Hand-over after the visit to the regional care board. It buys by public tender, and lends equipment to adults who live alone and to its day centres.

They want a female companion android doll: life-size, 168 cm tall, soft and warm to the touch, with a head that talks. Staff pose the body, which only has to stay as they leave it. The contract is for 200 a year. This is a premium product, but the award counts repair as well as price.

- Two carers lift it, so 50 kg at most, dressed.
- It is posed by hand, without tools. Knees fold at least 130°, elbows 120°, hips 100° forward. Knees and elbows never bend backward. A pose holds with 0.3 kg in each hand.
- It is delivered kneeling upright in wig, robe and socks, steadying a parasol. It must not tip on a 10° slope.
- With the neck upright, the head turns 25° and nods 12° each way within a second. It looks about, blinks, winks, smiles, and moves its mouth as it speaks.
- It runs 1.5 hours on a charge. Their chargers give 15 V on a 5.5 × 2.1 mm plug.
- One switch stops all movement.
- Two hours after it is plugged in, the skin of trunk and thighs is at 32 °C or more, and never over 43 °C. No mains voltage in the body.
- A touch on trunk or thighs is answered with a sound.
- Heads travel to repair alone, so they come off without tools. The neck must also take the board's display heads, which have an M16 × 1.5 stud.
- Used indoors; wiped clean, never bathed.

We build mannequins and animatronics: sewing, machining, plastics moulding, woodwork, casting, sheet metal, printing, laminating, paint and electronics, with the usual trade suppliers.

## Design

**1. What a held pose asks of each joint**

The body never moves itself, so its load is its own weight held still. I allow 9.2 kg for a leg. Held level, with its centre 0.35 m out, it asks 9.2 × 9.81 × 0.35 = 32 N m of the hip. I estimate 32 N m at a kneeling knee, 19 at a fully leaning waist, and 6.4 at the shoulder of a level arm with 0.3 kg in the hand. Most joints are set to slip at 2.5 times their load or more, since friction scatters; a neck bent fully forward has a little less.

**2. Friction pivots, not motors or balls**

Motors at every joint would add mass and draw on the battery for movement that nobody asks for. Ball joints are simple, but a 30 mm ball with friction 0.3 needs 95 / (0.3 × 0.015) = 21 kN at the hip, and can't stop a knee from bending backward.

So there are 37 single axes, 24 hinges and 13 swivels, in three sizes. In a hinge, a bent steel yoke clamps a steel tongue between brass bushes; in a swivel, the yoke is clamped on a cap between brass washers. A conical washer keeps the preload.

- M10 (waist, hips, knees): 18 kN × 0.3 × 2 faces × 8.8 mm = 95 N m. The waist is set to 57, the twists to 30.
- M8 (shoulders, ankles): 5 kN × 0.3 × 2 × 6.7 mm = 20 N m.
- M6 (neck, elbows, wrists): 2.2 kN × 0.3 × 2 × 5.1 mm = 7 N m.

A pin in a notch ends each range. Each knee has two pivots that fold from 3.5° to 75°, and each elbow two that fold from 5° to 70°. At a fold of 128°, the knee's 34 mm between pivots puts the crossing of thigh and shank 22 mm past the joint's middle. That leaves room for flesh which a single hinge would crush.

**3. A frame stronger than its own joints**

Posing loads the frame up to the slip torque, so that is the design load. The thigh tube, 25 × 2 in stainless 304, sees 95,000 / 770 mm³ = 123 MPa, or 174 with both hip pivots slipping at once, against a yield of 210. A 20 × 2 tube would then see 290. Arms take 16 × 1.2 tube: 20,000 / 192 = 104 MPa, or 147. Hip and shoulder tongues sit in square-ended slots and are welded along both flanks and across the end. The pelvis is square tube, 25 × 3. I estimate its highest stress at 175 MPa, still to be tested.

**4. Flesh poured in the pose it is delivered in**

Flesh poured round a straight body would pull at the knees all the time it kneels. The moulds therefore hold the kneeling pose, and the flesh stretches most when the limbs are straightened: about 100% behind the knee, where the gel breaks at 800%.

The flesh is silicone gel in six outer pours (pelvis, chest, two legs, two arms), each later one against flesh already poured, with the seams under the robe. Foam cores fill the middle of trunk and limbs and save weight. Sponge tape round the joints keeps the gel out of them. Fingers have 2 mm annealed wires that stay where they are bent.

**5. Heat on the foam, not on the steel**

A heater on the skeleton would warm steel behind foam, and flex at every joint. I wind the cable on the foam cores of chest, pelvis and thighs, under the flesh, in one series circuit: 36 V × 2 A = 72 W over about 12.4 m, or 5.8 W/m. Only copper leads cross waist and hips, in slack waves. The supply and its thermostat stay outside. A port at the nape brings in the power and takes out the sensor's signal.

**6. A head that turns in bearings, not on its servo**

A carer will bend the neck sideways by the crown. The neck slips at 7 N m, which leaves 7 × 184 / 245 = 5.3 N m where the head turns. On a bare 5.9 mm servo spline that is 5,300 / 20 mm³ = 265 MPa. So a stainless shaft in two 6800 bearings takes the bending, and the servo gives only torque.

- Turn: 2 N m at stall, 0.65 continuous, 60°/s. Upright, it works against friction and inertia alone.
- Nod: the same servo at 45°/s. Its output also carries the left end of the axis, with up to 60 N; a 624 bearing carries the right. With a 2.3 kg head, its centre 50 mm above the axis and 10 mm off it, a 15° nod needs 22.6 N × 22.6 mm = 0.51 N m.

The shaft has an 8 mm square that drops into a bolt in the neck, and a knurled nut locks it by hand. The bolt stands in an M16 × 1.5 boss, the thread that the display heads need.

**7. A face worked by six small servos**

Each upper lid has its own servo, as a shared one can't wink. One servo tilts both eyes on a cradle, and one pans them through a tie wire: 0.18 × 19 / 14 = 0.24 N m at stall. The jaw gets 0.4 N m, or 6 N at the lip 65 mm away. The smile servo's 0.3 N m gives 10 N at the mouth's corners, 29 mm out, and lifts them 4 mm in 8°. The face skin is TPE, about 3 mm thick.

**8. Two servo voltages that can't be swapped**

Face servos run on 5 V: 5 × 0.7 + 1.2 = 4.7 A at stall, on a 5 A rail. Neck servos run on 6.8 V: 4.4 A of 5. The neck leads have keyed, latched plugs, so a face servo can't land on the higher rail. Leads that cross the deck pass through two slots, and those from the neck servos need slack for the nod.

**Making it, at 200 a year**

- Yokes, tongues, links, caps and plates: laser-cut 304, with the yokes bent.
- Tubes: sawn; thigh and upper-arm tubes and pelvic posts are slotted.
- Brass bushes, neck boss, coupling bolt, shaft and nut: turned. Thin friction washers are cut from brass sheet.
- Head frames, lids and levers: printed in PA12 powder, which allows seats facing every way.
- Skull: two ABS mouldings with 2 mm walls and a straight pull.
- Cores, flesh and face skin: moulded. Finger wires and servo links: bent from wire. Servo board: etched and reflowed.
- Bought: servos, bearings, fasteners, eyes, computer, battery, screen, heater port, touch pads, sound unit, wig, clothes and parasol.

**Assembly and service**

1. Weld each link, bolt the joints and set their friction.
2. Mould the cores, wind the heater, lay the leads, pour the underlay and seat the touch pads in it.
3. Wrap the joints, place the heater port, test the circuits and pour the flesh.
4. Fit the sound unit and the neck's bolt.
5. Build the head on the bench: computer, servos and eyes, mouth, neck unit, controls, battery and servo board, skull front and skin, rear cover.
6. Lock the head on, then dress the doll.

The wig comes off to reach switch, charging socket and screen. Two screws free the rear cover. Two more, from behind, free the face with its skin on.

**Check against the brief**

- 168 cm: met, 1,572 mm to the eyes and 108 more to the crown, without hair.
- 50 kg: met, 41.8 kg dressed, as estimated.
- Folds: met by the frame, with knee 150°, elbow 140° and hip 120°. Flesh at full fold is to be tested.
- No backward bend: met. Each stop has 0.2 mm of play, and the thinnest bolts in the widest holes, 9.73 mm in 10.3 and 5.79 in 6.3, add 0.57 mm at a knee's pivot and 0.51 at an elbow's. Notches that end at straight would let a knee bend back 2 × 0.77 / 17 = 5.2°, and an elbow 2 × 0.71 / 10.5 = 7.7°. So they end 3.5° and 5° short of it at each pivot, which leaves at least 7 - 5.2 = 1.8° of forward bend in a knee and 10 - 7.7 = 2.3° in an elbow.
- Holding with 0.3 kg: met on paper, 20 N m against about 8 at the worst place, the shrug pivot. The flesh's pull on a straightened limb is to be tested. Posing needs no tools, but a knee takes about 250 N at the ankle. If a trial shows that carers can't give that, the knees must be set lower.
- 10° slope: to be tested. The estimated centre, 438 mm high and 96 mm inside the edge, gives 12°. The parasol, about 0.2 kg, lies loose on the right shoulder and in the right hand; whether it stays there is to be tested too.
- Head turn: met, 30° at 60°/s. Nod: to be tested. The drive gives 15° at 45°/s, but past about 4° forward the chin's soft edge presses into the neck, some 8 mm deep at 12°. If that stops the nod, the skin's edge must be cut back.
- Face movement: looking about, blinking and winking are met as drawn, with eyes that turn 25° and tilt 15° each way, and lids that close, but for a slit of about 0.5 mm, in 45 / 400 = 0.11 s. For smile and speech, the force to stretch the skin is to be tested, and the jaw's timing to the voice is still to be worked out.
- 1.5 hours: to be tested. The pack's 16.7 Wh allows 11 W on average, of which the computer takes 6.
- Charger: met for the head's pack, which takes 15 V through a 5.5 × 2.1 mm socket.
- One switch: missed. It cuts all drives, but lies under the wig. It must move out from under the hair, to where a hand reaches it with the wig on. Still to be worked out is a place there where its 18 mm long body clears skull, servos and the moving face. Whether the head then sinks on its unbraked nod servo is to be tested.
- Skin temperature: missed. With the thermostat at work I estimate 34 to 39 °C, still to be tested. The 70 °C cut-out protects the cable, not the 43 °C limit, if the thermostat fails. A second limiter, independent of the thermostat and with sensors just under the skin of chest, pelvis and thighs, must cut the heater before 43 °C, and also when a sensor's lead breaks. Its setting needs a test under a blanket, and its wires need more poles in the port.
- No mains: met, 36 V.
- Touch: missed in part. Only five pads answer, all on the front, and only while the sound unit has its USB supply. Sides and back need pads too, as many as a test of their reach asks, and the sound unit needs a rechargeable cell that stands the heater's warmth and charges from their 15 V chargers; more leads will then cross waist and hips.
- Tool-free head: to be tested. The nut needs no tool, but fingers must reach it from behind, under the skull and 10 mm below the neck's soft edge.
- Display heads: to be tested. The thread fits once the thread-locked bolt is taken out, but the boss lies 28 mm below the neck's soft edge, and the stud must reach it. The board must tell us its length; a short one needs an extension.
- Wiping: met with care; neck seam, heater port and sound unit lie open, so no running water.
- Price: not costed, which must be done before we bid. The skull's moulds are the first thing to question.

Other weak spots: friction can't be reset once the flesh is poured, yet the award counts repair. Nuts and swivel screws must be made reachable, and the swivels' cross pins give way to a lock that can be reset. Bending the neck sideways by the crown puts about 760 N on each turn bearing, near its static rating of about 850, and leaves the printed pan frame little reserve, so the bearings must stand farther apart. Pushed fore and aft there, the neck slips only at 7 × 150 / 281 = 3.7 N m on the nod servo, nearly twice its stall torque. The nod drive needs a slip clutch; until it has one, staff must push the neck itself. A full backward nod needs up to 0.8 N m in the kneeling pose, where the neck leans back, and 1.1 lying flat: both exceed the continuous rating, which calls for a stronger nod servo and a rail to match. With all eight servos stalled, the board's converters may overheat, so they are of a type that shuts down when too hot. The flesh seams at hips and shoulders need a flexing test.

To the buyer: the model below doesn't yet have the new switch position, heat limiter and touch parts, nor the changes to joints, bearings and nod drive. No doll should leave us before limiter and switch are in and tested, and the converters' shutdown is tested too. A lack of touch parts harms nobody, but your brief isn't met without them.

design.py (build123d, millimetres) builds the pieces and their assembly, and ends with product, the parts list, where each made piece names the folder of its shop programs. Its other words: bodies: what moves as one, the first standing still; joins: how the copies of a body hold; joints: a tree, each at 0 in the pose drawn; stops: copies that meet at the end of a range; loops: pins that close a linkage; cables: drawn only; order: each copy with the way it comes from, and how far; show: about six seconds of the product at work; slings: cloth or cord fast to two bodies; bends: pressed aside as the other moves; yearly: how many are made in a year; spec: the ratings, loads, sizes and flows of such a product; drives: what moves each axis; tools: tool points with their payload. Part 1 of 4:

FILE: design.py
"""Companion android, 168 cm: a hand-posed friction skeleton in soft flesh, under a servo-driven talking head.

Sizes are those of the upright doll, which faces -y and has its left side at +x. POSE then sets it kneeling.
"""
import math
from collections import namedtuple
from functools import cache

from build123d import *


X, Y, Z = Vector(1, 0, 0), Vector(0, 1, 0), Vector(0, 0, 1)
SIDES = {"left": 1, "right": -1}
LOW = (Align.CENTER, Align.CENTER, Align.MIN)

# ---------------------------------------------------------------- friction joints, in three sizes
# A bent yoke clamps a tongue between two brass bushes (hinge), or is clamped on a cap between two brass washers (swivel).
# A conical washer keeps the preload, and a pin in a notch of the tongue or cap ends the range.
# A swivel's screw takes the torque of one face, 48 N m at most; its cross pin shears at 56, and the thread's friction takes 25 more.
#   M8, 5 kN, 20 N m: girdles and shoulders (6.4 with the arm level and loaded), ankles
# The washers of one size are all drawn at its highest setting
Size = namedtuple("Size", "name bolt cheek gap half height tongue head pin washer cone cap stem long short")
#               bolt, sheet, inside width, half length, base to pivot, tongue, its radius, stop pin, washer, spring's height as set, cap, stem, bolt lengths
S = Size("M6", 6, 2, 18, 9, 21, 6, 12, 3, 14, 1.88, 6, 15, 30, 12)
M = Size("M8", 8, 3, 24, 12, 27, 8, 15.5, 4, 18, 2.4, 10, 19, 40, 16)
L = Size("M10", 10, 6, 36, 15, 37, 12, 20, 6, 24, 2.63, 12, 24, 60, 25)
SPRINGS = {S: (6.4, 14, 1.5), M: (8.4, 18, 2), L: (10.5, 23, 2.5)}  # DIN 6796: bore, outside, thickness; free, they are 2, 2.6 and 3.2 high
CROSS_PINS, CROSS_GRIP = {S: (2.5, 18), M: (3, 24), L: (4, 30)}, 0.04  # ISO 8752 spring pins, which lock a swivel's screw in its cap: diameter, length
SHIM = 1  # brass friction washer
PIVOT_PLAY = 0.2
PIN_GRIP = 0.03  # stop pins are this much larger than their reamed holes; a hinge's is hardened, a swivel's is also welded in
NOTCH_PLAY, STOP_PLAY = 0.4, 0.2  # of a stop pin in its notch: across it, and at its ends

# ---------------------------------------------------------------- skeleton
ANKLE_Z, KNEE_Z, HIP_Z, WAIST_Z, SHOULDER_Z, EYE_Z = 70, 470, 870, 1040, 1365, 1572
HIP_X = 85
UPPER_ARM, FOREARM = 245, 215
BOX, BOX_WALL = 25, 3  # square tube of pelvic frame and shoulder bar
BAR_LENGTH = 26
LEG_TUBE, ARM_TUBE = (25, 2), (16, 1.2)
ELBOW_LINK, KNEE_LINK = 26, 34  # between the two pivots
ROLL_Z = WAIST_Z + L.stem + L.height
NECK_Z = SHOULDER_Z + BOX / 2 + S.height
NECK_ROLL_Z = NECK_Z + S.stem + S.height
GIRDLE_X = BAR_LENGTH / 2 + M.height
SHRUG_X = GIRDLE_X + M.stem + M.height
SHOULDER_X = SHRUG_X + M.stem + M.cap + SHIM + M.height
ELBOW_Z = SHOULDER_Z - UPPER_ARM
WRIST_Z = ELBOW_Z - FOREARM

# name: on, moves, a point of the axis, its direction, range from the upright pose
AXES = {
    "waist pitch": ("pelvis", "waist", (0, 0, WAIST_Z), X, (-30, 40)),
    "waist roll": ("waist", "waist yoke", (0, 0, ROLL_Z), Y, (-30, 30)),
    "waist twist": ("waist yoke", "chest", (0, 0, ROLL_Z + L.height), Z, (-40, 40)),
    "neck pitch": ("chest", "neck link", (0, 0, NECK_Z), X, (-45, 45)),
    "neck roll": ("neck link", "neck", (0, 0, NECK_ROLL_Z), Y, (-30, 30)),
}
LIMB_AXES = {  # the left side; elbows and knees stop short of straight, by more than the play of stops and bolts
    "girdle swing": ("chest", "girdle", (GIRDLE_X, 0, SHOULDER_Z), -Z, (-15, 15)),
    "shrug": ("girdle", "collar link", (SHRUG_X, 0, SHOULDER_Z), -Y, (-5, 20)),
    "shoulder pitch": ("collar link", "shoulder", (SHOULDER_X - M.height, 0, SHOULDER_Z), -X, (-45, 140)),
    "shoulder roll": ("shoulder", "upper arm", (SHOULDER_X, 0, SHOULDER_Z), -Y, (0, 110)),
    "arm twist": ("upper arm", "elbow yoke", (SHOULDER_X, 0, ELBOW_Z + ELBOW_LINK / 2 + S.height), -Z, (-60, 60)),
    "upper elbow": ("elbow yoke", "elbow link", (SHOULDER_X, 0, ELBOW_Z + ELBOW_LINK / 2), -X, (5, 70)),
    "lower elbow": ("elbow link", "forearm", (SHOULDER_X, 0, ELBOW_Z - ELBOW_LINK / 2), -X, (5, 70)),
    "wrist twist": ("forearm", "wrist", (SHOULDER_X, 0, WRIST_Z + S.height), -Z, (-40, 80)),
    "wrist bend": ("wrist", "hand", (SHOULDER_X, 0, WRIST_Z), Y, (-45, 45)),
    "hip pitch": ("pelvis", "hip", (HIP_X - L.height, 0, HIP_Z), -X, (-30, 120)),
    "hip roll": ("hip", "thigh", (HIP_X, 0, HIP_Z), -Y, (-15, 50)),
    "thigh twist": ("thigh", "knee yoke", (HIP_X, 0, KNEE_Z + KNEE_LINK / 2 + L.height), -Z, (-30, 30)),
    "upper knee": ("knee yoke", "knee link", (HIP_X, 0, KNEE_Z + KNEE_LINK / 2), X, (3.5, 75)),
    "lower knee": ("knee link", "shank", (HIP_X, 0, KNEE_Z - KNEE_LINK / 2), X, (3.5, 75)),
    "ankle swivel": ("shank", "ankle", (HIP_X, 0, ANKLE_Z + M.height), -Z, (-30, 30)),
    "ankle pitch": ("ankle", "foot", (HIP_X, 0, ANKLE_Z), X, (-15, 60)),
}
for side, s in SIDES.items():
    for name, (on, moves, (x, y, z), way, span) in LIMB_AXES.items():
        AXES[f"{side} {name}"] = (on if on in ("chest", "pelvis") else f"{side} {on}", f"{side} {moves}", (s * x, y, z), Vector(way.X, s * way.Y, s * way.Z), span)
NOD_Z = -42  # below the eyes
AXES["head turn"] = ("neck", "pan frame", (0, 0, EYE_Z + NOD_Z - 25), Z, (-30, 30))
AXES["head nod"] = ("pan frame", "head", (0, 0, EYE_Z + NOD_Z), X, (-15, 15))

# ---------------------------------------------------------------- the kneeling pose
YAW, LEAN = -12, -5
ELBOW_BEND, KNEE_BEND, ANKLE_BEND, HIP_BEND = 124, 128, 55, 33
POSE = {
    "waist twist": 12, "neck pitch": -14, "neck roll": -3, "head turn": 10, "left hip roll": 0, "right hip roll": 4,
    "left girdle swing": 14, "left shrug": -3, "left shoulder pitch": 0, "left shoulder roll": 8, "left arm twist": 22, "left wrist twist": 76, "left wrist bend": -39,
    "right girdle swing": 3, "right shrug": -3, "right shoulder pitch": 38, "right shoulder roll": 8, "right arm twist": 21, "right wrist twist": 11, "right wrist bend": 6,
}
for side in SIDES:
    POSE |= {f"{side} hip pitch": HIP_BEND, f"{side} ankle pitch": ANKLE_BEND}
    POSE |= {f"{side} {half} {joint}": bend / 2 for half in ("upper", "lower") for joint, bend in (("elbow", ELBOW_BEND), ("knee", KNEE_BEND))}
KNEE_R, KNEE_REST = 48, 47.3  # from the shank's axis to its skin, and to the floor
KNEE_DROP = KNEE_LINK / 2 / math.cos(math.radians(KNEE_BEND / 2)) - KNEE_LINK / 2  # the bent limb's axes cross this far past the joint's middle
ELBOW_DROP = ELBOW_LINK / 2 / math.cos(math.radians(ELBOW_BEND / 2)) - ELBOW_LINK / 2


def swung(at, way, angle):
    return Pos(at) * Location((0, 0, 0), tuple(way), angle) * Pos(-Vector(at))


def posed(root):
    """For each body, the move from upright to kneeling."""
    places = {"pelvis": root}
    for name, (on, moves, at, way, _) in AXES.items():
        places[moves] = places[on] * swung(at, way, POSE.get(name, 0))
    return places


TILT = Rot(0, 0, YAW) * Rot(LEAN, 0, 0)
PLACE = posed(Pos(0, 0, KNEE_REST - (posed(TILT)["left thigh"] * Pos(HIP_X, 0, KNEE_Z - KNEE_DROP)).position.Z) * TILT)


def spot(body, at):
    return (PLACE[body] * Pos(Vector(at))).position


def aim(body, way):
    return spot(body, way) - spot(body, (0, 0, 0))


def heading(place, way):
    return (place * Pos(Vector(way))).position - place.position


def frame(at, z, x):
    return Plane(Vector(at), x_dir=Vector(x), z_dir=Vector(z)).location


# ---------------------------------------------------------------- sculpted bodies
# A row is (z, half width, front y, back y, wall). A mound is (x, z, half width, reach below, reach above, height), on the front and on both sides.
def eased(rows, step):
    """Rows at even steps, on curves that pass through the given ones and never overshoot them."""
    runs = [math.hypot(b[0] - a[0], max(abs(v - u) for u, v in zip(a[1:4], b[1:4]))) for a, b in zip(rows, rows[1:])]
    rates = [[(v - u) / h for u, v in zip(a, b)] for a, b, h in zip(rows, rows[1:], runs)]
    slopes = [rates[0], *([2 * p * q / (p + q) if p * q > 0 else 0 for p, q in zip(a, b)] for a, b in zip(rates, rates[1:])), rates[-1]]
    out, count = [], max(round(sum(runs) / step), 8)
    for i in range(count + 1):
        s, k = i * sum(runs) / count, 0
        while k < len(runs) - 1 and s > runs[k]:
            s, k = s - runs[k], k + 1
        t, h = s / runs[k], runs[k]
        out.append([(1 + 2 * t) * (1 - t) ** 2 * a + t * (1 - t) ** 2 * h * p + t * t * (3 - 2 * t) * b + t * t * (t - 1) * h * q for a, b, p, q in zip(rows[k], rows[k + 1], slopes[k], slopes[k + 1])])
    return out


def domed(row, depth):
    """Rows that close a body beyond row, from the row outward."""
    z, half, front, back = row[:4]
    mid, deep = (front + back) / 2, (back - front) / 2
    return [(z + depth * math.sin(a), half * math.cos(a), mid - deep * math.cos(a), mid + deep * math.cos(a)) for a in map(math.radians, range(12, 85, 12))]


def grown(rows, by=None):
    """Rows moved outward by that much; inward by their own walls if it is left out."""
    out = []
    for k, row in enumerate(rows):
        a, b = rows[max(k - 1, 0)], rows[min(k + 1, len(rows) - 1)]
        move = [(-row[4] if by is None else by) * min(math.hypot(1, (b[i] - a[i]) / (b[0] - a[0])), 2.5) for i in (1, 2, 3)]
        out.append((row[0], row[1] + move[0], row[2] - move[1], row[3] + move[2]))
    return out


def relief(mounds, x, z):
    return sum(high * math.exp(-((x - s * x0) / wide) ** 2 - ((z - z0) / (above if z > z0 else below)) ** 2) for x0, z0, wide, below, above, high in mounds for s in ((1, -1) if x0 else (1,)))


def ring(points):
    """A smooth outline through the points, in four quarters whose pace changes a little at the joints, so that a loft matches them end to end."""
    p, joints = [Vector(point) for point in points] * 3, [len(points) * k // 8 for k in (9, 11, 13, 15, 17)]
    way = {k: (8 * (p[k + 1] - p[k - 1]) - (p[k + 2] - p[k - 2])) / 12 for k in joints}
    return Wire([Edge.make_spline(p[a:b + 1], [way[a], way[b] * 0.99], parameters=list(range(b - a + 1)), scale=False) for a, b in zip(joints, joints[1:])])


def section(row, full=2.0, count=16, warp=None, crowd=0.0):
    """The outline at one row. full: 2 is an ellipse, more is squarer; crowd draws the points together in front; warp(x, y, z, turn from the back) sculpts it."""
    z, half, y0, y1 = row[:4]
    points = []
    for k in range(count):
        t = 2 * math.pi * k / count
        t += crowd * math.sin(t)
        u, v = math.sin(t), math.cos(t)
        r = (abs(u) ** full + abs(v) ** full) ** (-1 / full)
        point = half * r * u, (y0 + y1) / 2 + (y1 - y0) / 2 * r * v, z
        points.append(warp(*point, t) if warp else point)
    return points


def moved(place, points):
    at, (i, j, k) = place.position, (heading(place, way) for way in (X, Y, Z))
    rows = list(zip(at, i, j, k))
    return [tuple(o + a * x + b * y + c * z for o, a, b, c in rows) for x, y, z in points]


def lofted(outlines, flat=False):
    """Through outlines of points: smooth, or with flat sides."""
    return Solid.make_loft([Wire.make_polygon(points) if flat else ring(points) for points in outlines], ruled=flat)


def in_front(surface):
    """A warp that brings the front to y = surface(x, y, z), and fades toward the sides."""
    return lambda x, y, z, turn: (x, y + (surface(x, y, z) - y) * min(1, -3 * math.cos(turn)) ** 2 if math.cos(turn) < 0 else y, z)


def ramp(value, start, end):
    """Goes smoothly from 0 at start to 1 at end."""
    t = min(max((value - start) / (end - start), 0), 1)
    return t * t * (3 - 2 * t)


def sculpt(rows, foot=0, crown=0, step=14, place=None, flat=False, **how):
    """A smooth solid along z through the rows, closed by a dome of that depth at its foot or crown. place(z) moves each section, and so bends it."""
    rows = [*(domed(rows[0], -foot)[::-1] if foot else ()), *(r[:4] for r in rows), *(domed(rows[-1], crown) if crown else ())]
    return lofted([moved(place(r[0]), section(r, **how)) if place else section(r, **how) for r in eased(rows, step)], flat)


def oval(plane, a, b, count=12):
    return moved(plane.location, [(a * math.cos(2 * math.pi * k / count), b * math.sin(2 * math.pi * k / count), 0) for k in range(count)])


def ball(at, r):
    return Solid.make_sphere(r, Plane(Vector(at)))


def rod(a, b, r):
    return Solid.make_cylinder(r, (Vector(b) - Vector(a)).length, Plane(Vector(a), z_dir=Vector(b) - Vector(a)))


def taper(a, b, r, draft):
    """r at a; it widens toward b."""
    run = Vector(b) - Vector(a)
    return Solid.make_cone(r, r + run.length * math.tan(math.radians(draft)), run.length, Plane(Vector(a), z_dir=run))


def block(x0, x1, y0, y1, z0, z1):
    return Solid.make_box(abs(x1 - x0), abs(y1 - y0), abs(z1 - z0), Plane((min(x0, x1), min(y0, y1), min(z0, z1))))


def prism(points, y0, y1, smooth=False):
    """An outline in x and z, drawn out along y."""
    corners = [(x, y0, z) for x, z in points]
    return Solid.extrude(Face(ring(corners) if smooth else Wire.make_polygon(corners)), (0, y1 - y0, 0))


def behind(rows):
    """All that lies behind the line of a sculpted body's greatest width."""
    line = [(-400, (front + back) / 2, z) for z, _, front, back, *_ in rows]
    corners = [(-400, line[0][1], line[0][2] - 200), *line, (-400, line[-1][1], line[-1][2] + 200), (-400, 400, line[-1][2] + 200), (-400, 400, line[0][2] - 200)]
    return Solid.extrude(Face(Wire.make_polygon(corners)), (800, 0, 0))


def make_turned(profile):
    """A round piece from its (radius, z) outline."""
    with BuildPart() as piece:
        with BuildSketch(Plane.XZ):
            Polygon(*profile, align=None)
        revolve(axis=Axis.Z)
    return piece.part


def carved(body, *cuts):
    """The body, less the cuts."""
    with BuildPart() as piece:
        add(body)
        for cut in cuts:
            add(cut, mode=Mode.SUBTRACT)
    solids = piece.solids()
    return Part([max(solids, key=lambda s: s.volume)] if solids[1:] else solids)


def joined(*bodies):
    with BuildPart() as piece:
        for body in bodies:
            add(body)
    return piece.part


# ---------------------------------------------------------------- flesh
# The flesh is one closed skin from the neck to fingers and toes, round the frame, its cores and the sponge wraps of its joints.
# Neck, waist, elbows, wrists, knees and ankles each lie within one unbroken pour, which bends with them.
# It is bonded to the cores only and slides on the wraps, so each joint's stretch spreads over 150 mm or more: about 100% behind a straightened knee, where the gel breaks at 800%.
# A pour is (outer shape, what stands in the mould).
LAYER = 16  # the underlay, a first pour over the heater where the flesh is deep
NECK_TOP = EYE_Z - 76
TRUNK = [(810, 44, -30, 44, 10), (822, 88, -46, 68, 13), (845, 126, -61, 88, 15), (880, 148, -73, 104, 15), (922, 150, -80, 114, 15), (970, 134, -82, 101, 15), (1020, 112, -80, 81, 15), (1070, 100, -77, 72, 15),
         (1110, 99, -76, 70, 15), (1160, 102, -78, 72, 15), (1200, 104, -81, 76, 14), (1250, 107, -82, 81, 12), (1300, 113, -78, 83, 11), (1335, 126, -70, 78, 13), (1362, 138, -60, 70, 14),
         (1385, 132, -50, 62, 13), (1402, 104, -43, 55, 12), (1416, 68, -40, 48, 11), (1430, 48, -40, 43, 12), (1450, 41, -40, 41, 13), (NECK_TOP, 40, -40, 40, 14)]
TRUNK_ROOM = [(826, 40, -20, 34), (837, 80, -34, 56), (853, 109, -47, 72), (881, 130, -56, 87), (922, 133, -63, 97), (970, 116, -65, 83), (1020, 94, -63, 63), (1070, 83, -60, 55), (1110, 82, -59, 53), (1160, 85, -61, 55), (1200, 87, -64, 59),
              (1250, 91, -65, 64), (1300, 97, -62, 67), (1335, 111, -54, 62), (1362, 124, -44, 54), (1380, 116, -37, 48), (1392, 90, -32, 43), (1405, 55, -28, 37), (1421, 34, -26, 30), (1445, 27, -25, 27), (NECK_TOP + 5, 25, -25, 25)]
TRUNK_HOLLOW = [(838, 38, -18, 32), (847, 75, -30, 50), (861, 101, -40, 64), (885, 119, -46, 77), (922, 121, -51, 85), (970, 103, -53, 70), (1020, 81, -51, 50), (1070, 71, -48, 43), (1110, 70, -47, 41), (1160, 73, -49, 43),
                (1300, 85, -50, 55), (1340, 104, -42, 50), (1362, 116, -35, 45), (1373, 111, -30, 41), (1383, 85, -25, 36), (1397, 52, -22, 31), (1415, 28, -18, 24), (1445, 18, -16, 18), (NECK_TOP, 16, -16, 16)]  # inside the wraps
SEAM_Z = 1030  # under the sash, below the waist's joints
BUST, BUST_FULL = (54, 1236, 43, 42, 58, 46), 1.35  # a mound, and how full it is
CHEST = [(50, 1285, 44, 40, 44, 8), (44, 1392, 34, 9, 8, 1.6), (0, 1398, 13, 13, 13, -2)]  # upper chest, collarbones, the hollow between them
WAIST_SPAN, NECK_SPAN = (1010, 1150), (1385, 1470)  # over which the flesh takes up the twist of the waist, and the lean of the neck

# Limbs are laid out straight, from hip or shoulder down, and then folded at knee or elbow
THIGH_END, SHANK_END = KNEE_Z - KNEE_DROP - HIP_Z, ANKLE_Z - KNEE_Z - KNEE_DROP
THIGH = [(THIGH_END, 53, -80, 34, 14), (-395, 54, -66, 34, 14), (-365, 56, -54, 36, 14), (-320, 64, -62, 50, 16), (-250, 73, -74, 68, 16), (-170, 78, -81, 77, 16), (-100, 78, -80, 78, 16), (-50, 72, -72, 72, 16), (0, 56, -58, 58, 15)]
SHANK = [(SHANK_END + 60, 29, -28, 30, 10), (-300, 37, -34, 38, 14), (-220, 48, -41, 53, 16), (-160, 53, -45, 56, 16), (-100, 52, -46, 42, 15), (-58, 51, -KNEE_R, 35, 14), (-28, 52, -64, 34, 14)]
FOOT = [(-148, 38, -45, -23, 8), (-134, 42, -44, -3, 9), (-118, 43, -43, 11, 10), (-95, 39, -41, 19, 11), (-68, 34, -39, 36, 11), (-46, 31, -36, 56, 10), (-28, 31, -34, 77, 10), (-10, 32, -33, 84, 7), (6, 32, -31, 80, 7), (20, 30, -29, 60, 8), (36, 28, -28, 35, 7)]  # pointed, as it lies
TOES = [(-23, 14, 7), (-9, 15, 6), (3.5, 13, 5.8), (15.5, 10, 5.4), (26.5, 5, 4.4)]  # outward, length to the round of the tip, radius
TOE_Y, TOE_ROOT = -34, 3
ARM_END, WRIST_END = -UPPER_ARM - ELBOW_DROP, -FOREARM - ELBOW_DROP
ARM = [(ARM_END, 32, -23, 44, 11), (-240, 32, -23, 37, 11), (-215, 32, -25, 32, 12), (-170, 33, -33, 34, 15), (-110, 34, -37, 38, 15), (-60, 35, -40, 41, 12), (-25, 38, -41, 41, 11), (0, 39, -41, 41, 11)]
FORE = [(WRIST_END + 30, 20, -24, 24, 5), (-150, 26, -27, 28, 12), (-105, 31, -30, 32, 13), (-70, 32, -27, 32, 11), (-45, 32, -24, 32, 11), (-20, 32, -23, 37, 11)]
PALM = [(-92, 6.5, -31, 29, 6), (-82, 10.5, -36, 34, 7), (-68, 13, -37, 36, 8), (-52, 15.5, -36, 36, 9), (-34, 18, -32, 33, 9), (-16, 19, -27, 27, 6), (0, 19.5, -24, 24, 5)]  # about the wrist: the palm faces the thigh, the thumb is in front
KNEE_CREASE, ELBOW_CREASE = 39, -27  # y of the line about which a limb folds, just outside its skin
KNUCKLE_Z, KNUCKLE_BEND = -82, {"left": 0, "right": 34}
SPINE_FOOT = ROLL_Z + L.height + SHIM + L.cap
FRAME_X = HIP_X - L.height - SHIM - L.cap / 2
FRAME_TOP = WAIST_Z - L.stem
FRAME_FOOT = HIP_Z + 30
SOLE_DROP, SOLE = 44, (30, 26, 105, 6)  # sole plate: width, behind and before the ankle, thickness
BOSS_D, BOSS_H, BOSS_EDGE, BOSS_Z = 24, 18, 0.5, NECK_ROLL_Z + S.stem  # neck boss
SOUND_UNIT, SOUND_Y, SOUND_Z, SOUND_GRIP = (56, 20, 40), 82, 1290, 2  # in the back, in a pocket that stretches round it
PORT_D, PORT_FLANGE, PORT_Y, PORT_Z = 12, (18, 15, 2), 40, 1372  # heater port at the nape; its flange (diameter, place, thickness) is poured in


def shoulder(side):
    return (SIDES[side] * SHOULDER_X, 0, SHOULDER_Z)


def elbow(side):
    return (SIDES[side] * SHOULDER_X, 0, ELBOW_Z + ELBOW_DROP)


def wrist(side):
    return (SIDES[side] * SHOULDER_X, 0, WRIST_Z)


def hip(side):
    return (SIDES[side] * HIP_X, 0, HIP_Z)


def knee(side):
    return (SIDES[side] * HIP_X, 0, KNEE_Z + KNEE_DROP)


def ankle(side):
    return (SIDES[side] * HIP_X, 0, ANKLE_Z)


def lowered(rows, by):
    return [(z + by, *rest) for z, *rest in rows]


LEG_ROWS = lowered(FOOT, THIGH_END + SHANK_END) + lowered(SHANK, THIGH_END) + THIGH
ARM_ROWS = lowered(PALM, ARM_END + WRIST_END) + lowered(FORE, ARM_END) + ARM
LEG_ROOM, ARM_ROOM = grown(LEG_ROWS)[1:], grown(ARM_ROWS)[1:]


def fanned(z, middle, crease, bend):
    """Where a limb's section at z lies: those near the joint's middle fan out about the crease."""
    run = abs(crease) * math.tan(math.radians(bend / 2))
    t = abs(middle - z) / run
    share = 0.5 + math.copysign(t if t < 0.5 else 1 - max(1.5 - t, 0) ** 2 / 2, middle - z) / 2
    return swung((0, crease, middle + run), X, math.copysign(bend, crease) * share) * Pos(0, 0, 2 * run * share)


def trunk_place(z):
    """On the pelvis."""
    place = Location()
    for joint, span in (("waist twist", WAIST_SPAN), ("neck pitch", NECK_SPAN), ("neck roll", NECK_SPAN)):
        place *= swung(*AXES[joint][2:4], POSE[joint] * ramp(z, *span))
    return place


def leg_place(z):
    return fanned(z, THIGH_END, KNEE_CREASE, KNEE_BEND)


def arm_place(side):
    """About the shoulder, on the elbow's yoke."""
    s, at = SIDES[side], ARM_END + WRIST_END
    twist, bend = POSE[f"{side} wrist twist"], POSE[f"{side} wrist bend"]
    return lambda z: (fanned(z, ARM_END, ELBOW_CREASE, ELBOW_BEND) * Rot(0, 0, -s * twist * ramp(z - at, 88, 14))
                      * swung((0, 0, at), s * Y, bend * ramp(z - at, 26, -26)) * swung((0, 0, at + KNUCKLE_Z), s * Y, KNUCKLE_BEND[side] * ramp(z - at - KNUCKLE_Z, 16, -14)))


def arm_root(side):
    return PLACE[f"{side} elbow yoke"] * Pos(shoulder(side))


def leg_root(side):
    return PLACE[f"{side} thigh"] * Pos(hip(side))


def swell(mound, x, z):
    x0, z0, wide, below, above, high = mound
    return high * math.exp(-(((abs(x) - x0) / wide) ** 2 + ((z - z0) / (above if z > z0 else below)) ** 2) ** BUST_FULL)


def bust(x, z):
    return swell(BUST, x, z) * ramp(abs(x), -6, 14)


def trunk_shape(rows, step=16, count=32, mounds=CHEST[:1], **how):
    return sculpt(rows, step=step, full=2.2, count=count, crowd=0.45, warp=in_front(lambda x, y, z: y - bust(x, z) - relief(mounds, x, z)), **how)


def span_of(rows, low, high, steps=12):
    """The rows between two heights, cut square there."""
    fine = eased([row[:4] for row in rows], 0.2)
    return [(z, *min(fine, key=lambda row: abs(row[0] - z))[1:]) for z in (low + (high - low) * k / steps for k in range(steps + 1))]


def make_toe(long, r):
    with BuildPart() as toe:
        Cylinder(r, long + r, align=(Align.CENTER, Align.CENTER, Align.MAX))
        fillet(toe.edges().sort_by(Axis.Z)[0], r - 1)
    return toe.part


def toes():
    """The left ones, about the ankle."""
    return [Pos(x, TOE_Y, FOOT[0][0] + TOE_ROOT) * make_toe(long + TOE_ROOT, r) for x, long, r in TOES]


@cache
def leg_shapes():
    """The left one, about the hip: outside and room."""
    foot = leg_place(THIGH_END + SHANK_END) * Pos(0, 0, THIGH_END + SHANK_END)
    return joined(sculpt(LEG_ROWS, 0, 44, 9, leg_place, full=2.15), *(foot * toe for toe in toes())), sculpt(LEG_ROOM, 0, 30, 12, leg_place, full=2.15, count=12)


# Hands are laid out as a left one about the wrist: fingers toward -z, palm toward -x, thumb toward -y.
PALM_PLATE = [(-11, -S.stem), (11, -S.stem), (28, -50), (28, -64), (-28, -64), (-28, -50), (-22, -24)]  # y, z
PALM_SHEET, WIRE_D, WIRE_BEND, TIP_R = 4, 2, 14, 6
WIRES = {  # straight, bend, straight, ...
    "curled": (25, 40, 18, 72, 10, 18, 15), "half curled": (26, 30, 23, 49, 13, 24, 13), "little curled": (23, 24, 20, 26, 12, 19, 10),
    "open": (29, -8, 32, 10, 21, 7, 15), "little open": (24, 8, 24, 6, 16, 8, 11),
    "thumb": (11, 28, 33, 8, 26, 7, 19),
}
FINGERS = {  # wire, y and z of its root, spread toward the little finger, roll, radius at the knuckle
    "left": [("open", -26, -52, -8, 0, 9.5), ("open", -9, -56, -2, 0, 9.5), ("open", 8, -52, 1, 0, 9.2), ("little open", 24, -50, 5, 0, 8.6), ("thumb", -8, -22, -22, 20, 15)],
    "right": [("curled", -26, -52, -5, 0, 9), ("curled", -9, -56, -5, 0, 9), ("half curled", 8, -53, -5, 0, 8.8), ("little curled", 24, -50, -4, 0, 8.2), ("thumb", -8, -22, -28, -17, 15)],
}
FINGER_FORM = [(0, 0.5), (0.12, 0.9), (0.25, 1), (0.42, 0.72), (0.58, 0.7), (0.72, 0.4), (0.82, 0.34), (1, 0)]  # share of its length, and of its growth from tip to knuckle
THUMB_FORM = [(0, 0.3), (0.15, 0.9), (0.3, 1), (0.5, 0.5), (0.66, 0.28), (0.78, 0.25), (1, 0)]
NAIL = (8, 13, 1.1)  # width, length, thickness
FACING = {"left": Location(), "right": Rot(0, 0, 180)}


def wire_path(kind):
    """From the origin toward -z, bending toward -x."""
    at, edges = Location(), []
    for k, step in enumerate(WIRES[kind]):
        if k % 2:
            middle, end = (at * swung((-math.copysign(WIRE_BEND, step), 0, 0), Y, a) for a in (step / 2, step))
            edges.append(Edge.make_three_point_arc(at.position, middle.position, end.position))
        else:
            end = at * Pos(0, 0, -step)
            edges.append(Edge.make_line(at.position, end.position))
        at = end
    return Wire(edges), at


@cache
def make_finger_wire(kind):
    path, _ = wire_path(kind)
    with BuildPart() as wire:
        with BuildSketch():
            Circle(WIRE_D / 2)
        sweep(path=path)
    return wire.part


def fingers(side):
    """Each finger's wire, its place about the wrist, and its radius."""
    return [(kind, Pos(0, y, z) * Rot(spread, 0, 0) * Rot(0, 0, SIDES[side] * roll) * FACING[side], r) for kind, y, z, spread, roll, r in FINGERS[side]]


@cache
def finger_shape(kind, knuckle_r):
    path, tip = wire_path(kind)
    form = [(share * path.length, TIP_R + (knuckle_r - TIP_R) * growth, 0, 0) for share, growth in (THUMB_FORM if kind == "thumb" else FINGER_FORM)]
    end = [oval(Plane((tip * Pos(0, 0, -7 * math.sin(a))).position, x_dir=Y, z_dir=path % 1), TIP_R * math.cos(a), TIP_R * math.cos(a), 8) for a in map(math.radians, (22, 44, 63, 80))]
    return lofted([oval(Plane(path @ (t := min(along / path.length, 1)), x_dir=Y, z_dir=path % t), r, r, 8) for along, r, *_ in eased(form, 4)] + end)


@cache
def make_nail():
    """About the end of the finger's wire. It is laid in the mould, as no glue holds on silicone"""
    wide, long, thick = NAIL
    with BuildPart() as nail:
        with BuildSketch(Plane.XY.offset(-4)):
            Circle(TIP_R + 0.6)
            Circle(TIP_R + 0.6 - thick, mode=Mode.SUBTRACT)
        extrude(amount=long)
        with BuildSketch(Plane.YZ):
            with Locations((0, long / 2 - 4)):
                RectangleRounded(wide, long, 3.5)
        extrude(amount=2 * TIP_R, mode=Mode.INTERSECT)
    return nail.part


def hand_root(side):
    return PLACE[f"{side} hand"] * Pos(wrist(side))


@cache
def arm_shapes(side):
    """About the shoulder, without fingers: outside and room."""
    return sculpt(ARM_ROWS, 3, 38, 8, arm_place(side), full=2.15), sculpt(ARM_ROOM, 0, 26, 9, arm_place(side), full=2.15, count=12)


def port_outline(long):
    d, z, thick = PORT_FLANGE
    return [(0, 0), (PORT_D / 2, 0), (PORT_D / 2, z), (d / 2, z), (d / 2, z + thick), (PORT_D / 2, z + thick), (PORT_D / 2, long)]


def back_pockets():
    """Room for the sound unit and the heater port."""
    wide, deep, high = Vector(SOUND_UNIT) - Vector(SOUND_GRIP, 0, SOUND_GRIP)
    return [block(-wide / 2, wide / 2, SOUND_Y - deep, 95, SOUND_Z - high / 2, SOUND_Z + high / 2), frame((0, PORT_Y, PORT_Z), Y, X) * make_turned([*port_outline(40), (0, 40)])]


def palm_frame(side):
    """The palm plate with its welds, about the wrist."""
    return Solid.extrude(Face(Wire.make_polygon([(-SIDES[side] * WIRE_D / 2, y, z) for y, z in PALM_PLATE])), (SIDES[side] * (PALM_SHEET + WIRE_D), 0, 0))


@cache
def trunk_shapes():
    """Outside and room; the room has flat sides"""
    return trunk_shape(TRUNK, 9, 48, CHEST, place=trunk_place), trunk_shape(TRUNK_ROOM, place=trunk_place, flat=True)


@cache
def limb_roots(link):
    """The ends of both legs' or both arms' rooms that reach into the trunk, as she kneels."""
    if link == "pelvis":
        return [leg_root(side) * (leg_shapes()[1] & block(-100, 100, -100, 100, -150, 50)) for side in SIDES]
    return [arm_root(side) * (arm_shapes(side)[1] & block(-50, 50, -45, 50, -100, 50)) for side in SIDES]


def trunk_pour(link):
    (outer, room), limbs = trunk_shapes(), [PLACE["pelvis"].inverse() * root for root in limb_roots(link)]
    if link == "pelvis":
        return outer & block(-200, 200, -200, 200, 0, SEAM_Z), [*limbs, room]
    return outer & block(-200, 200, -200, 200, SEAM_Z, EYE_Z), [*limbs, *(trunk_place(SOUND_Z) * pocket for pocket in back_pockets()), room]


def leg_pour(side):
    leg, room = leg_shapes()
    return leg if side == "left" else leg.mirror(Plane.YZ), [leg_root(side).inverse() * PLACE["pelvis"] * trunk_shapes()[0], room]


@cache
def arm_pour(side):
    (arm, room), hand = arm_shapes(side), arm_root(side).inverse() * hand_root(side)
    in_fingers = [hand * at * part for kind, at, _ in fingers(side) for part in (make_finger_wire(kind), wire_path(kind)[1] * make_nail())]
    outer = joined(arm, *(hand * at * finger_shape(kind, r) for kind, at, r in fingers(side)))
    return outer, [arm_root(side).inverse() * PLACE["pelvis"] * trunk_shapes()[0], room, hand * palm_frame(side), *in_fingers]


def poured(pour):
    return carved(pour[0], *pour[1]).fix()


def make_trunk_flesh(link):
    return poured(trunk_pour(link))


def make_leg_flesh(side):
    return poured(leg_pour(side))


def make_arm_flesh(side):
    outer, (trunk, room, palm, *in_fingers) = arm_pour(side)
    return poured((outer, [trunk, room, palm, in_fingers]))


# Foam cores fill the room between the joints, round the frame
PAD_D, PAD_T = 20, 2  # touch pads
PADS = {"chest": [((s * 54, -92, 1238), -Y) for s in (1, -1)], "pelvis": [((0, -60, 975), -Y)], "thigh": [((0, -60, -190), -Y)]}
CUT_OUT = ((0, 51, 1215), 16, 7)  # heater cut-out, on the back of the chest's core between the turns: place, diameter, height
CORES = {"pelvis": (932, 1000, 200), "chest": (WAIST_SPAN[1], 1322, 200), "thigh": (-298, -135, 85), "shank": (-360, -140, 55), "arm": (-180, -70, 40), "forearm": (-146, -80, 30)}  # from, to, reach about the link's axis
LINED = CORES | {"pelvis": (905, SEAM_Z, 200), "thigh": (-298, -100, 85)}  # likewise of core and underlay together


def link_root(link, side="left"):
    """Where a link's core is laid out from."""
    if link in ("pelvis", "chest"):
        return PLACE[link]
    return {"thigh": leg_root(side), "shank": PLACE[f"{side} shank"] * Pos(knee(side)), "arm": arm_root(side), "forearm": PLACE[f"{side} forearm"] * Pos(elbow(side))}[link]


def room_of(link, side="left"):
    """In the flesh of the trunk or limb that the link belongs to, as she kneels."""
    if link in ("pelvis", "chest"):
        return PLACE["pelvis"] * trunk_shapes()[1]
    return arm_root(side) * arm_shapes(side)[1] if "arm" in link else leg_root(side) * leg_shapes()[1]


def span_block(low, high, reach):
    return block(-reach, reach, -reach, reach, low, high)


@cache
def filling(link):
    return (link_root(link).inverse() * room_of(link)) & span_block(*LINED[link])


def under_layer(link):
    """What lies one layer inside the room."""
    rows = grown(span_of(LEG_ROOM if link == "thigh" else TRUNK_ROOM, LINED[link][0] - 4, LINED[link][1] + 4), -LAYER)
    return sculpt(rows, step=25, full=2.15, count=12) if link == "thigh" else trunk_shape(rows)


def underlay_pour(link):
    """The inner layer of flesh, poured over the heater, with a seat for each touch pad."""
    at, d, _ = CUT_OUT
    at_the_back = [back_pockets()[0], rod(at, Vector(at) - Y * 15, d / 2)] if link == "chest" else []
    return filling(link), [under_layer(link), *(rod(at, Vector(at) + way * 15, PAD_D / 2) for at, way in PADS[link]), *at_the_back]


def pelvic_frame():
    return block(-FRAME_X - BOX / 2, FRAME_X + BOX / 2, -BOX / 2, BOX / 2, FRAME_FOOT, FRAME_TOP)


def core_pour(link):
    if link == "pelvis":
        room = pelvic_frame()
    elif link == "chest":
        room = rod((0, 0, SPINE_FOOT - 10), (0, 0, 1345), LEG_TUBE[0] / 2)
    else:
        room = rod((0, 0, -400), (0, 0, 0), (ARM_TUBE if "arm" in link else LEG_TUBE)[0] / 2)
    return under_layer(link) & span_block(*CORES[link]) if link in PADS else filling(link), [room]


def make_underlay(link):
    return poured(underlay_pour(link))


def make_core(link):
    return poured(core_pour(link))


# Sponge tape is wound round every joint, from one core to the next: a sleeve that keeps the gel out, and in which the joint moves
# Where it lies on the frame, it is drawn with a square room round each part
WRAP_WALLS, WRAP_PLAY = {"thigh": (12, 12), "arm": (6, 9)}, 0.5  # below and above the first core of a limb
WRAP_ENDS = {"thigh": (25, 32), "arm": (0, 45)}  # so far beside the cores, those of knee and elbow are wound solid
WRAPS = {"Hip wrap": ("pelvis", "left hip pitch", "pelvis", "left"), "Waist wrap": ("chest", "waist roll", "pelvis", "left"), "Shoulder wrap": ("chest", "neck pitch", "pelvis", "left")}  # body, joint, first link, side
for side in SIDES:
    for name, joint in (("thigh", "hip roll"), ("knee", "upper knee"), ("foot", "ankle pitch")):
        WRAPS[f"{side.capitalize()} {name} wrap"] = "pelvis", f"{side} {joint}", "thigh", side
    for name, joint in (("arm", "shoulder roll"), ("elbow", "upper elbow"), ("hand", "wrist bend")):
        WRAPS[f"{side.capitalize()} {name} wrap"] = f"{side} upper arm", f"{side} {joint}", "arm", side


@cache
def between_cores(link, side):
    """The lengths of wrap in trunk, leg or arm; those of foot and hand are wound solid."""
    second = {"pelvis": "chest", "thigh": "shank", "arm": "forearm"}[link]
    if (link, side) == ("thigh", "right"):
        return [leg_root(side) * leg_root("left").inverse() * wrap for wrap in between_cores(link, "left")]
    if link == "pelvis":
        hollow = trunk_shape(TRUNK_HOLLOW, place=trunk_place, flat=True)
    else:
        (room, end, place, crown), (low, high) = (LEG_ROOM, THIGH_END, leg_place, 30) if link == "thigh" else (ARM_ROOM, ARM_END, arm_place(side), 26), WRAP_WALLS[link]
        walls = [(row, low + (high - low) * ramp(row[0], *CORES[link][:2])) for row in span_of(room, end + CORES[second][1] + WRAP_ENDS[link][0] - 1, 0, 60)]
        hollow = sculpt([(z, half - wall, front + wall, back - wall) for (z, half, front, back), wall in walls], 0, crown - high, 7, place, flat=True, full=2.15, count=20)
        hollow -= span_block(CORES[link][0] - WRAP_ENDS[link][1], CORES[link][1] - 10, CORES[link][2] - 5)
    return room_of(link, side).cut(*(link_root(each, side) * span_block(*LINED[each]) for each in (link, second))).cut(*(link_root(link, side) * part for part in hollow.solids())).solids()


@cache
def frame_rooms():
    """The room round each part of the frame, and its extent."""
    rooms = []
    for copy in FRAME:
        box = piece(copy.rpartition("-")[0]).bounding_box()
        rooms.append(WHERE[copy] * block(*(v for low, high in zip(box.min, box.max) for v in (low - WRAP_PLAY, high + WRAP_PLAY))))
    return [(room, room.bounding_box()) for room in rooms]


def make_wrap(name):
    _, joint, link, side = WRAPS[name]
    wrap = min(between_cores(link, side), key=lambda solid: (solid.bounding_box(optimal=False).center() - spot(AXES[joint][0], AXES[joint][2])).length)
    others = {"Hip wrap": [limb_roots("pelvis")], "Shoulder wrap": [limb_roots("chest"), PLACE["chest"] * back_pockets()[1], PLACE["neck"] * block(-60, 60, -60, 60, BOSS_Z, EYE_Z)]}
    reach = wrap.bounding_box()
    rooms = [room for room, box in frame_rooms() if all(a < d and c < b for a, b, c, d in zip(reach.min, reach.max, box.min, box.max))]
    return carved(wrap, *others.get(name, []), *([rooms] if rooms else []))


# ---------------------------------------------------------------- face and skull, about the middle of the head at eye level
HEAD = [(-99, 9, -70, -52), (-96, 19, -77, -40), (-90, 31, -81, -22), (-80, 44, -83, 8), (-68, 55, -85, 38), (-55, 61, -86, 58), (-40, 65, -86, 69), (-20, 68, -86, 79), (0, 70, -86, 86), (22, 71, -87, 90), (40, 70, -86, 89)]
CROWN = 68
FEATURES = [
    (0, -23, 7.6, 11, 22, 8.5), (18, -1, 10, 12, 15, -4), (36, -32, 19, 24, 20, 4),  # ridge of the nose, eye hollows, cheeks
    (5.5, -54.5, 8, 3.4, 3.4, 2.6), (0, -52, 18, 10, 8, 1.5), (0, -65, 12.5, 4.2, 4, 5.6), (22, -58.5, 5, 4, 4, -1.5),  # under the upper lip, muzzle, under the lower lip, corners
    (0, -47, 2.6, 4, 5, -0.9), (0, -75, 14, 4, 3, -1.2), (0, -87, 16, 8, 8, 3),  # groove above the lips, hollow under them, chin
]
NOSE = [(0, -32, 8.6, 7.4, 9, 8.6), (10, -35, 5.2, 4.6, 7, 4.6)]  # its round tip and wings
HEAD_FULL = 2.35
EYE_X, EYE_Y, EYE_R = 31, -65, 15
LID_R, LID_WALL = EYE_R + 0.4, 1
SOCKET_R = LID_R + LID_WALL + 0.4
EYE_OPENING = [(-15.5, -3), (-11, 0.8), (-4, 4), (3, 4.8), (10, 3.8), (15, 2.2), (21, 0.8)], [(-15.5, -3), (-9, -4), (-2, -5.2), (5, -4.9), (11, -2.8), (16, -0.6), (21, 0.8)]  # upper and lower edge: outward, up
MOUTH_Z, MOUTH_X = -59, 19
MOUTH = [(-MOUTH_X, 0.8), (-12, 0.3), (-5, 0.7), (0, 0.1), (5, 0.7), (12, 0.3), (MOUTH_X, 0.8), (12, -0.7), (0, -1.1), (-12, -0.7)]
LIPS, LIP_BOW = (22, 9, 12, 3), (3.5, 1.8)  # half width, height of the upper and of the lower one, fullness; half width and depth of the bow
NOSTRIL = (5.6, -40, 2.6, 1.2)  # x, z, half width, half height
SKIN, SKULL_WALL = 3, 2
CORNER, CORNER_PIN, CORNER_SOCKET = (21, -78, MOUTH_Z), 1.5, (3.5, 5)  # the smile's pins, and the radius and length of their sockets in the skin
HEM_OF_FACE = 14  # the skin ends behind the ears
NECK_OPENING = 44
EAR = [(-57, 3, -6, 6), (-49, 3.2, -8, 11), (-42, 3, -8, 14), (-28, 3.4, -9, 16), (-16, 3.4, -8, 18), (-9, 3, -5, 15)]
EAR_AT, EAR_LEAN, EAR_FLARE = (73, 0, 0), 8, 38
EAR_BOWLS = [(3, -40, 7, 2.2), (6, -22, 11, 1.8)]  # y, z, radius, depth


def lips(x, z):
    wide, upper, lower, full = LIPS
    taper = max(1 - (x / wide) ** 2, 0)
    high = upper * taper - LIP_BOW[1] * math.exp(-(x / LIP_BOW[0]) ** 2) if z > MOUTH_Z else lower * taper ** 0.75
    return full * taper ** 0.8 * math.sin(math.pi * abs(z - MOUTH_Z) / high) ** 1.2 if abs(z - MOUTH_Z) < high else 0


def face_front(x, y, z, under=0):
    """The features; on the outside also the lips, and the swell of the skin over each eye."""
    y -= relief(FEATURES, x, z) + sum(swell(mound, x, z) for mound in NOSE)
    if under:
        return y
    eye = EYE_Y - (SOCKET_R + 1.4) * (1 - ((abs(x) - EYE_X) ** 2 + z * z) / (SOCKET_R + 1.4) ** 2 / 2)
    return min(y, eye) - max(4 - abs(y - eye), 0) ** 2 / 16 - lips(x, z)


def head_rows(by=0):
    rows = grown(HEAD, by) if by >= 0 else [(HEAD[0][0] - by, 9, -69, -53), *grown(HEAD, by)[2:]]
    return [*rows, *domed(rows[-1], CROWN + by)]


def face_shape(by, step, count):
    return sculpt(head_rows(by), step=step, full=HEAD_FULL, count=count, warp=in_front(lambda x, y, z: face_front(x, y, z, by)), crowd=0.62)


@cache
def head_shape(by):
    return sculpt(head_rows(by), step=9, full=HEAD_FULL, count=24)


def make_ear(s):
    """A lobe, and a rim round two bowls."""
    bowls = [Solid.make_sphere(r, Plane((s * (EAR[3][1] + r - deep), y, z), x_dir=s * X, z_dir=Z)) for y, z, r, deep in EAR_BOWLS]
    return carved(sculpt(EAR, 5, 6, 2, full=2.6, count=16), *bowls)


def make_eye_opening(s):
    with BuildPart() as opening:
        with BuildSketch(Plane.XZ.offset(-EYE_Y - 8)):
            with BuildLine():
                for edge in EYE_OPENING:
                    Spline([(s * (EYE_X + x), z) for x, z in edge])
            make_face()
        extrude(amount=40, dir=-Y)
    return opening.part

def face_pour():
    with BuildPart() as head:
        add(face_shape(0, 2, 80))
        for s in (1, -1):
            add(Pos(s * EAR_AT[0], *EAR_AT[1:]) * Rot(0, s * EAR_LEAN, -s * EAR_FLARE) * make_ear(s))
    corners, (socket_r, socket_l) = [Vector(s * CORNER[0], *CORNER[1:]) for s in (1, -1)], CORNER_SOCKET
    inside = carved(face_shape(-SKIN, 5, 40), *(rod(at - Y * 6, at + Y * socket_l, socket_r) - rod(at, at + Y * 6, CORNER_PIN) for at in corners))
    rooms = [inside, block(-66, 66, HEM_OF_FACE, 100, -110, 115) + block(-75, 75, HEM_OF_FACE, 100, 10, 115), rod((0, 0, -120), (0, 0, -52), NECK_OPENING)]
    x, z, wide, high = NOSTRIL
    nostrils = [Solid.extrude(Plane.XZ.offset(80) * Pos(s * x, z) * Rot(0, 0, -s * 12) * Ellipse(wide, high).face(), -Y * 30) for s in (1, -1)]
    openings = [prism([(x, MOUTH_Z + z) for x, z in MOUTH], -110, -60), *nostrils, *(make_eye_opening(s) for s in (1, -1))]
    return head.part, rooms + [ball((s * EYE_X, EYE_Y, 0), SOCKET_R) for s in (1, -1)], openings


def make_face_skin():
    outer, rooms, openings = face_pour()
    return carved(outer, *rooms, openings)


# ---------------------------------------------------------------- wig, clothes and props: all bought, and drawn as they lie
CLOTH = 2
BELT_Z, SASH_Z = 1076, 1020
ROBE = [(BELT_Z, 106, -83, 78), (1100, 112, -90, 80), (1160, 114, -90, 81), (1200, 115, -89, 84), (1250, 116, -88, 88), (1300, 121, -84, 89), (1335, 133, -76, 84), (1362, 145, -66, 76), (1387, 140, -57, 68), (1407, 111, -50, 61), (1423, 74, -46, 55), (1442, 53, -46, 50)]
ROBE_BUST, ROBE_FOLDS = (54, 1236, 50, 58, 62, 46), (11, 0.025)  # how many folds, and their depth as a share of the radius
NECKLINE = [(-56, 1460), (-56, 1400), (-26, 1262), (10, 1176), (48, 1290), (57, 1400), (57, 1460)]
LAPELS = [(-88, 1460), (-88, 1375), (-64, 1262), (-24, 1160), (6, 1130), (74, 1196), (92, 1310), (84, 1390), (80, 1460)]
SKIRT = [(800, 172, -152, 52), (830, 169, -130, 88), (880, 159, -98, 110), (922, 155, -87, 119), (970, 139, -88, 106), (SASH_Z, 118, -86, 87), (BELT_Z, 106, -83, 78)]
SKIRT_FULL, SKIRT_FOLDS = (2.2, 3.1), (12, 6)  # behind and in front; how many folds, and their depth
SKIRT_SWAY = 0.06  # below the hips it follows the thighs toward her right
LAP = [(0, 790, 42, 60, 60, -48)]  # the cloth sinks between the thighs
HEM = [816, 818, 826, 842, 856, 860, 858, 854, 846, 834, 874, 860, 836, 850, 884, 896, 894, 884, 870, 858, 848, 836, 824, 818]  # its height, from the back round her left side
SLEEVES = {  # on the chest, from inside the bodice to the cuff's edge: the points of each outline on top, outside, at the outer and inner corner of the hem, and inside
    "left": [((84, -44, 1350), (84, -6, 1400), (84, 52, 1384), (84, 62, 1325), (80, -10, 1280)),
             ((134, -70, 1356), (167, -26, 1397), (149, 33, 1383), (122, 52, 1322), (84, -16, 1272)),
             ((142, -73, 1316), (183, -32, 1346), (169, 15, 1336), (128, 40, 1290), (88, -20, 1262)),
             ((136, -72, 1250), (186, -44, 1245), (176, 2, 1235), (136, 34, 1225), (96, -14, 1228)),
             ((132, -68, 1204), (188, -58, 1165), (186, -4, 1148), (146, 28, 1140), (106, -4, 1175)),
             ((128, -70, 1191), (186, -68, 1132), (182, -26, 1088), (146, 6, 1074), (108, -16, 1140)),
             ((120, -84, 1193), (168, -94, 1134), (172, -64, 1072), (116, -50, 1030), (94, -50, 1138)),
             ((104, -108, 1206), (140, -122, 1152), (158, -95, 1070), (80, -108, 990), (70, -88, 1154)),
             ((64, -154, 1234), (88, -178, 1188), (130, -133, 966), (20, -158, 943), (32, -140, 1198))],
    "right": [((-84, -40, 1352), (-84, 4, 1400), (-84, 52, 1384), (-84, 62, 1325), (-80, 0, 1280)),
              ((-136, -54, 1378), (-168, -4, 1397), (-150, 40, 1378), (-122, 56, 1315), (-84, -10, 1270)),
              ((-130, -78, 1342), (-198, -52, 1330), (-192, 2, 1290), (-126, 30, 1250), (-90, -28, 1258)),
              ((-136, -117, 1286), (-224, -86, 1266), (-212, -26, 1205), (-122, 0, 1160), (-96, -62, 1224)),
              ((-140, -143, 1258), (-250, -114, 1210), (-212, -72, 1130), (-110, -50, 1060), (-98, -104, 1195)),
              ((-138, -150, 1254), (-210, -164, 1196), (-178, -130, 1092), (-84, -104, 1062), (-96, -138, 1190)),
              ((-134, -154, 1262), (-192, -186, 1208), (-146, -175, 1085), (-80, -162, 1084), (-88, -160, 1205)),
              ((-126, -160, 1280), (-178, -202, 1238), (-112, -212, 1082), (-73, -200, 1097), (-83, -176, 1245)),
              ((-104, -180, 1318), (-136, -218, 1306), (-105, -252, 1080), (-103, -265, 1178), (-68, -208, 1326))],
}
SLEEVE_PARTS = {"sleeve head": (0, 5), "sleeve": (0, 5), "lower sleeve": (5, 7), "cuff": (7, 8)}  # from which outline to which
SLEEVE_SEAM, ARMHOLE = 1388, (104, -30, 48, 1340, 1385)  # under the sleeve's head; the bodice is open beyond this x, between these y and z
SLEEVE_FOLDS = (7, 7)  # how many, and their depth
SOCK_TOP, SOCK_HEEL, SOCK_WRINKLES = 92, -44, (12, 2.4)  # pitch and height of the wrinkles
SOCK_TOE = [(1, 29, 0.4), (0.9, 32, 6), (0.5, 36, 9.5)]  # share of the toes' length, half width, half thickness
HAIR = [(0, 100, -91, 98, 10), (3, 102, -94, 100, 10), (9, 103, -95, 101, 10), (22, 100, -94, 100, 10), (40, 93, -88, 95, 8), (60, 83, -71, 82, 1), (74, 64, -40, 68, -8), (82, 40, -6, 56, -20), (86, 12, 22, 42, -32)]  # from the parting outward: x, half height, front y, back y, z of the middle
LOCKS = (26, 0.014)  # how many, and their depth as a share of the radius
HAIR_EDGE = [(-84, 44), (-58, 26), (-40, 6), (-28, -10), (-12, -28), (10, -42), (30, -62), (40, -110)]  # y, z: it ends above the ears' lobes
NAPE = [(-45, 66, 30, 54), (-80, 60, 26, 52), (-112, 56, 22, 50), (-170, 62, 66, 26), (-260, 56, 90, 8)]  # the locks behind the neck: z, half width, y of the outer ones, and how much further back the middle one lies
TRESS_LOCKS, NAPE_LOCKS, LOCK_D = 18, 17, 6
HAIRLINE = [(-70, -100), (-69, -30), (-65, 2), (-56, 28), (-40, 51), (-18, 65), (0, 68), (18, 65), (40, 51), (56, 28), (65, 2), (69, -30), (70, -100)]
TRESSES = {  # on the chest: z, half width, x, y, half thickness, turn, slope
    "left": [(1536, 8, 60, 70, 6, 20, 0), (1503, 11, 72, 55, 8, 20, 25), (1466, 17, 84, 22, 7, 20, 40), (1426, 21, 95, -14, 6, 15, 45), (1388, 22, 108, -62, 5, 10, 40), (1320, 22, 114, -84, 5, 20, 15), (1254, 20, 124, -104, 5, 30, 15), (1191, 16, 144, -126, 4, 45, 5), (1120, 3, 162, -122, 2, 45, 0)],
    "right": [(1560, 6, -72, 24, 5, 20, 0), (1515, 10, -84, 20, 7, 20, 10), (1476, 13, -88, 6, 7, 15, 20), (1432, 15, -90, -20, 6, 10, 35), (1387, 16, -92, -58, 5, 0, 40), (1343, 14, -116, -96, 5, -10, 45), (1300, 11, -146, -136, 4, -25, 45), (1268, 8, -170, -176, 3, -35, 45), (1236, 2.5, -184, -208, 1.5, -35, 40)],
}
FAN_AT, FAN_TURN, FAN_R, FAN_SPAN, FAN_PLEATS = (68, 108, -36), 20, 176, (59, 178), 16
FAN, FAN_PRONG = Rot(0, 0, FAN_TURN) * Pos(FAN_AT), ((-23, -39, 9), 2)
FAN_HUB, FAN_GUARD = 15, (5, 9, 3)  # the guard stick's width at root and tip, and its thickness
CLIP, CLIP_PRONG = frame((-57, -2, 85), (-0.6, 0, 0.8), (0.8, 0, 0.6)), ((0, 0, -4), 2)
CLIP_LEAF, CLIP_FLOWERS = (70, 20, 2), [(-14, 3, 2.5), (1, 4, 4), (16, 3, 3)]  # a flower's place, petal and height
STICK_L, STICKS = 66, [Pos(66, 42, z) * Rot(0, 0, 12) * Rot(0, lean, 0) for z, lean in ((-8, 62), (-26, 78))]
PARASOL_FOOT, PARASOL_HUB = Vector(65, -207, 952), Vector(-197, 296, 907)
CANOPY_R, CANOPY_DIP, RIBS, SHAFT_D, HANDLE = 400, 20, 24, 12, (22, 88)
HANDLE_COLLAR, HANDLE_RINGS = (16, 19), (4, (41, 49))  # its height, and the neck under it; their thickness and heights
RUNNER, STRETCHER_R = 95, 130  # from the hub; where the stretchers meet the ribs
PARASOL_L = (PARASOL_HUB - PARASOL_FOOT).length
PARASOL = frame(PARASOL_HUB, PARASOL_HUB - PARASOL_FOOT, Z.cross(PARASOL_HUB - PARASOL_FOOT))
TASSEL = [(0, -100, 3), (-64, -86, 10), (-96, -110, 11)]  # from, to, thickness of cord and knots
TASSEL_L, TASSEL_R = 245, 8


def bezier(points, closed=False):
    """The control points of a fair curve through the points, three to a span; a sharp turn stays pointed."""
    runs = [b - a for a, b in zip(points, points[1:] + points[:closed])]
    units = [run.normalized() for run in runs]
    means = [(a + b) / 2 for a, b in zip([units[-closed], *units], [*units, units[closed - 1]])]
    ways = [mean * (0.05 + 0.32 * ramp(mean.length, 0.55, 0.9)) for mean in means]
    return [p for a, run, u, v in zip(points, runs, ways, ways[1:]) for p in (a, a + u * run.length, a + run - v * run.length)] + [points[closed - 1]]


def refined(points, steps, closed=False):
    c = bezier(points, closed)
    fine = [c[k] * (1 - t) ** 3 + c[k + 1] * 3 * t * (1 - t) ** 2 + c[k + 2] * 3 * t * t * (1 - t) + c[k + 3] * t ** 3 for k in range(0, len(c) - 1, 3) for t in (i / steps for i in range(steps))]
    return fine if closed else [*fine, c[-1]]


def lifted(rings, by):
    """Rings of points, each point moved outward by by(its share of the way round, its ring's number)."""
    def normal(r, k):
        before, at, after = (rings[r][(k + i) % len(rings[r])] for i in (-1, 0, 1))
        return ((at - before).normalized() + (after - at).normalized()).cross(rings[min(r + 1, len(rings) - 1)][k] - rings[max(r - 1, 0)][k]).normalized()

    middle = len(rings) // 2
    sense = math.copysign(1, sum(normal(middle, k).dot(p - rings[middle][k - len(rings[0]) // 2]) for k, p in enumerate(rings[middle])))
    return [[p + normal(r, k) * sense * by(k / len(points), r) for k, p in enumerate(points)] for r, points in enumerate(rings)]


def make_cloth(rings, first=0, last=None):
    """A tube of cloth whose inside passes through the rings of points, from one of them to another."""
    inner, outer = (list(zip(*(bezier(list(column)) for column in zip(*(bezier(points, True) for points in side))))) for side in (rings, lifted(rings, lambda *_: CLOTH)))
    top, foot, columns = 3 * first, 3 * (last or len(rings) - 1), range(0, len(inner[0]) - 1, 3)
    patches = [net[r:r + 4] for net in (inner, outer) for r in range(top, foot, 3)] + [(inner[r], outer[r]) for r in (top, foot)]
    return Solid(Shell([Face.make_bezier_surface([list(row[k:k + 4]) for row in patch]) for patch in patches for k in columns]))


def on_chest(z):
    return trunk_place(SOUND_Z).inverse() * trunk_place(z)


def robe_shape(by):
    """The bodice spans the bust, and falls in folds toward the sash."""
    def warp(x, y, z, turn):
        x, y, z = in_front(lambda x, y, z: y - swell(ROBE_BUST, x, z) - relief(CHEST[:1], x, z))(x, y, z, turn)
        fold = 1 + ROBE_FOLDS[1] * (1 + math.sin(ROBE_FOLDS[0] * turn + z / 45)) * ramp(z, 1260, 1150) * ramp(z, BELT_Z, BELT_Z + 30)
        return x * fold, y * fold, z

    rows = grown(ROBE, by)
    past = [(rows[0][0] + by, *rows[0][1:]), *rows[1:-1], (rows[-1][0] - by, *rows[-1][1:])]
    return sculpt(past, step=12, place=on_chest, full=2.2, count=48, warp=warp)


@cache
def robe_shapes():
    return robe_shape(0), robe_shape(-CLOTH), prism(LAPELS, -200, 0) + block(LAPELS[0][0], LAPELS[-1][0], -10, 120, 1410, LAPELS[0][1])


def make_robe_bodice():
    outer, inner, collar = robe_shapes()
    arms = [PLACE["chest"].inverse() * arm_root(side) * rod((0, 0, -110), (0, 0, 30), ARM[-1][1] + 3) for side in SIDES]
    return carved(outer, inner, collar, *arms, *(block(s * ARMHOLE[0], s * 200, *ARMHOLE[1:]) for s in SIDES.values()))


def make_robe_collar():
    outer, inner, collar = robe_shapes()
    return carved(outer & collar, inner, prism(NECKLINE, -210, 24))
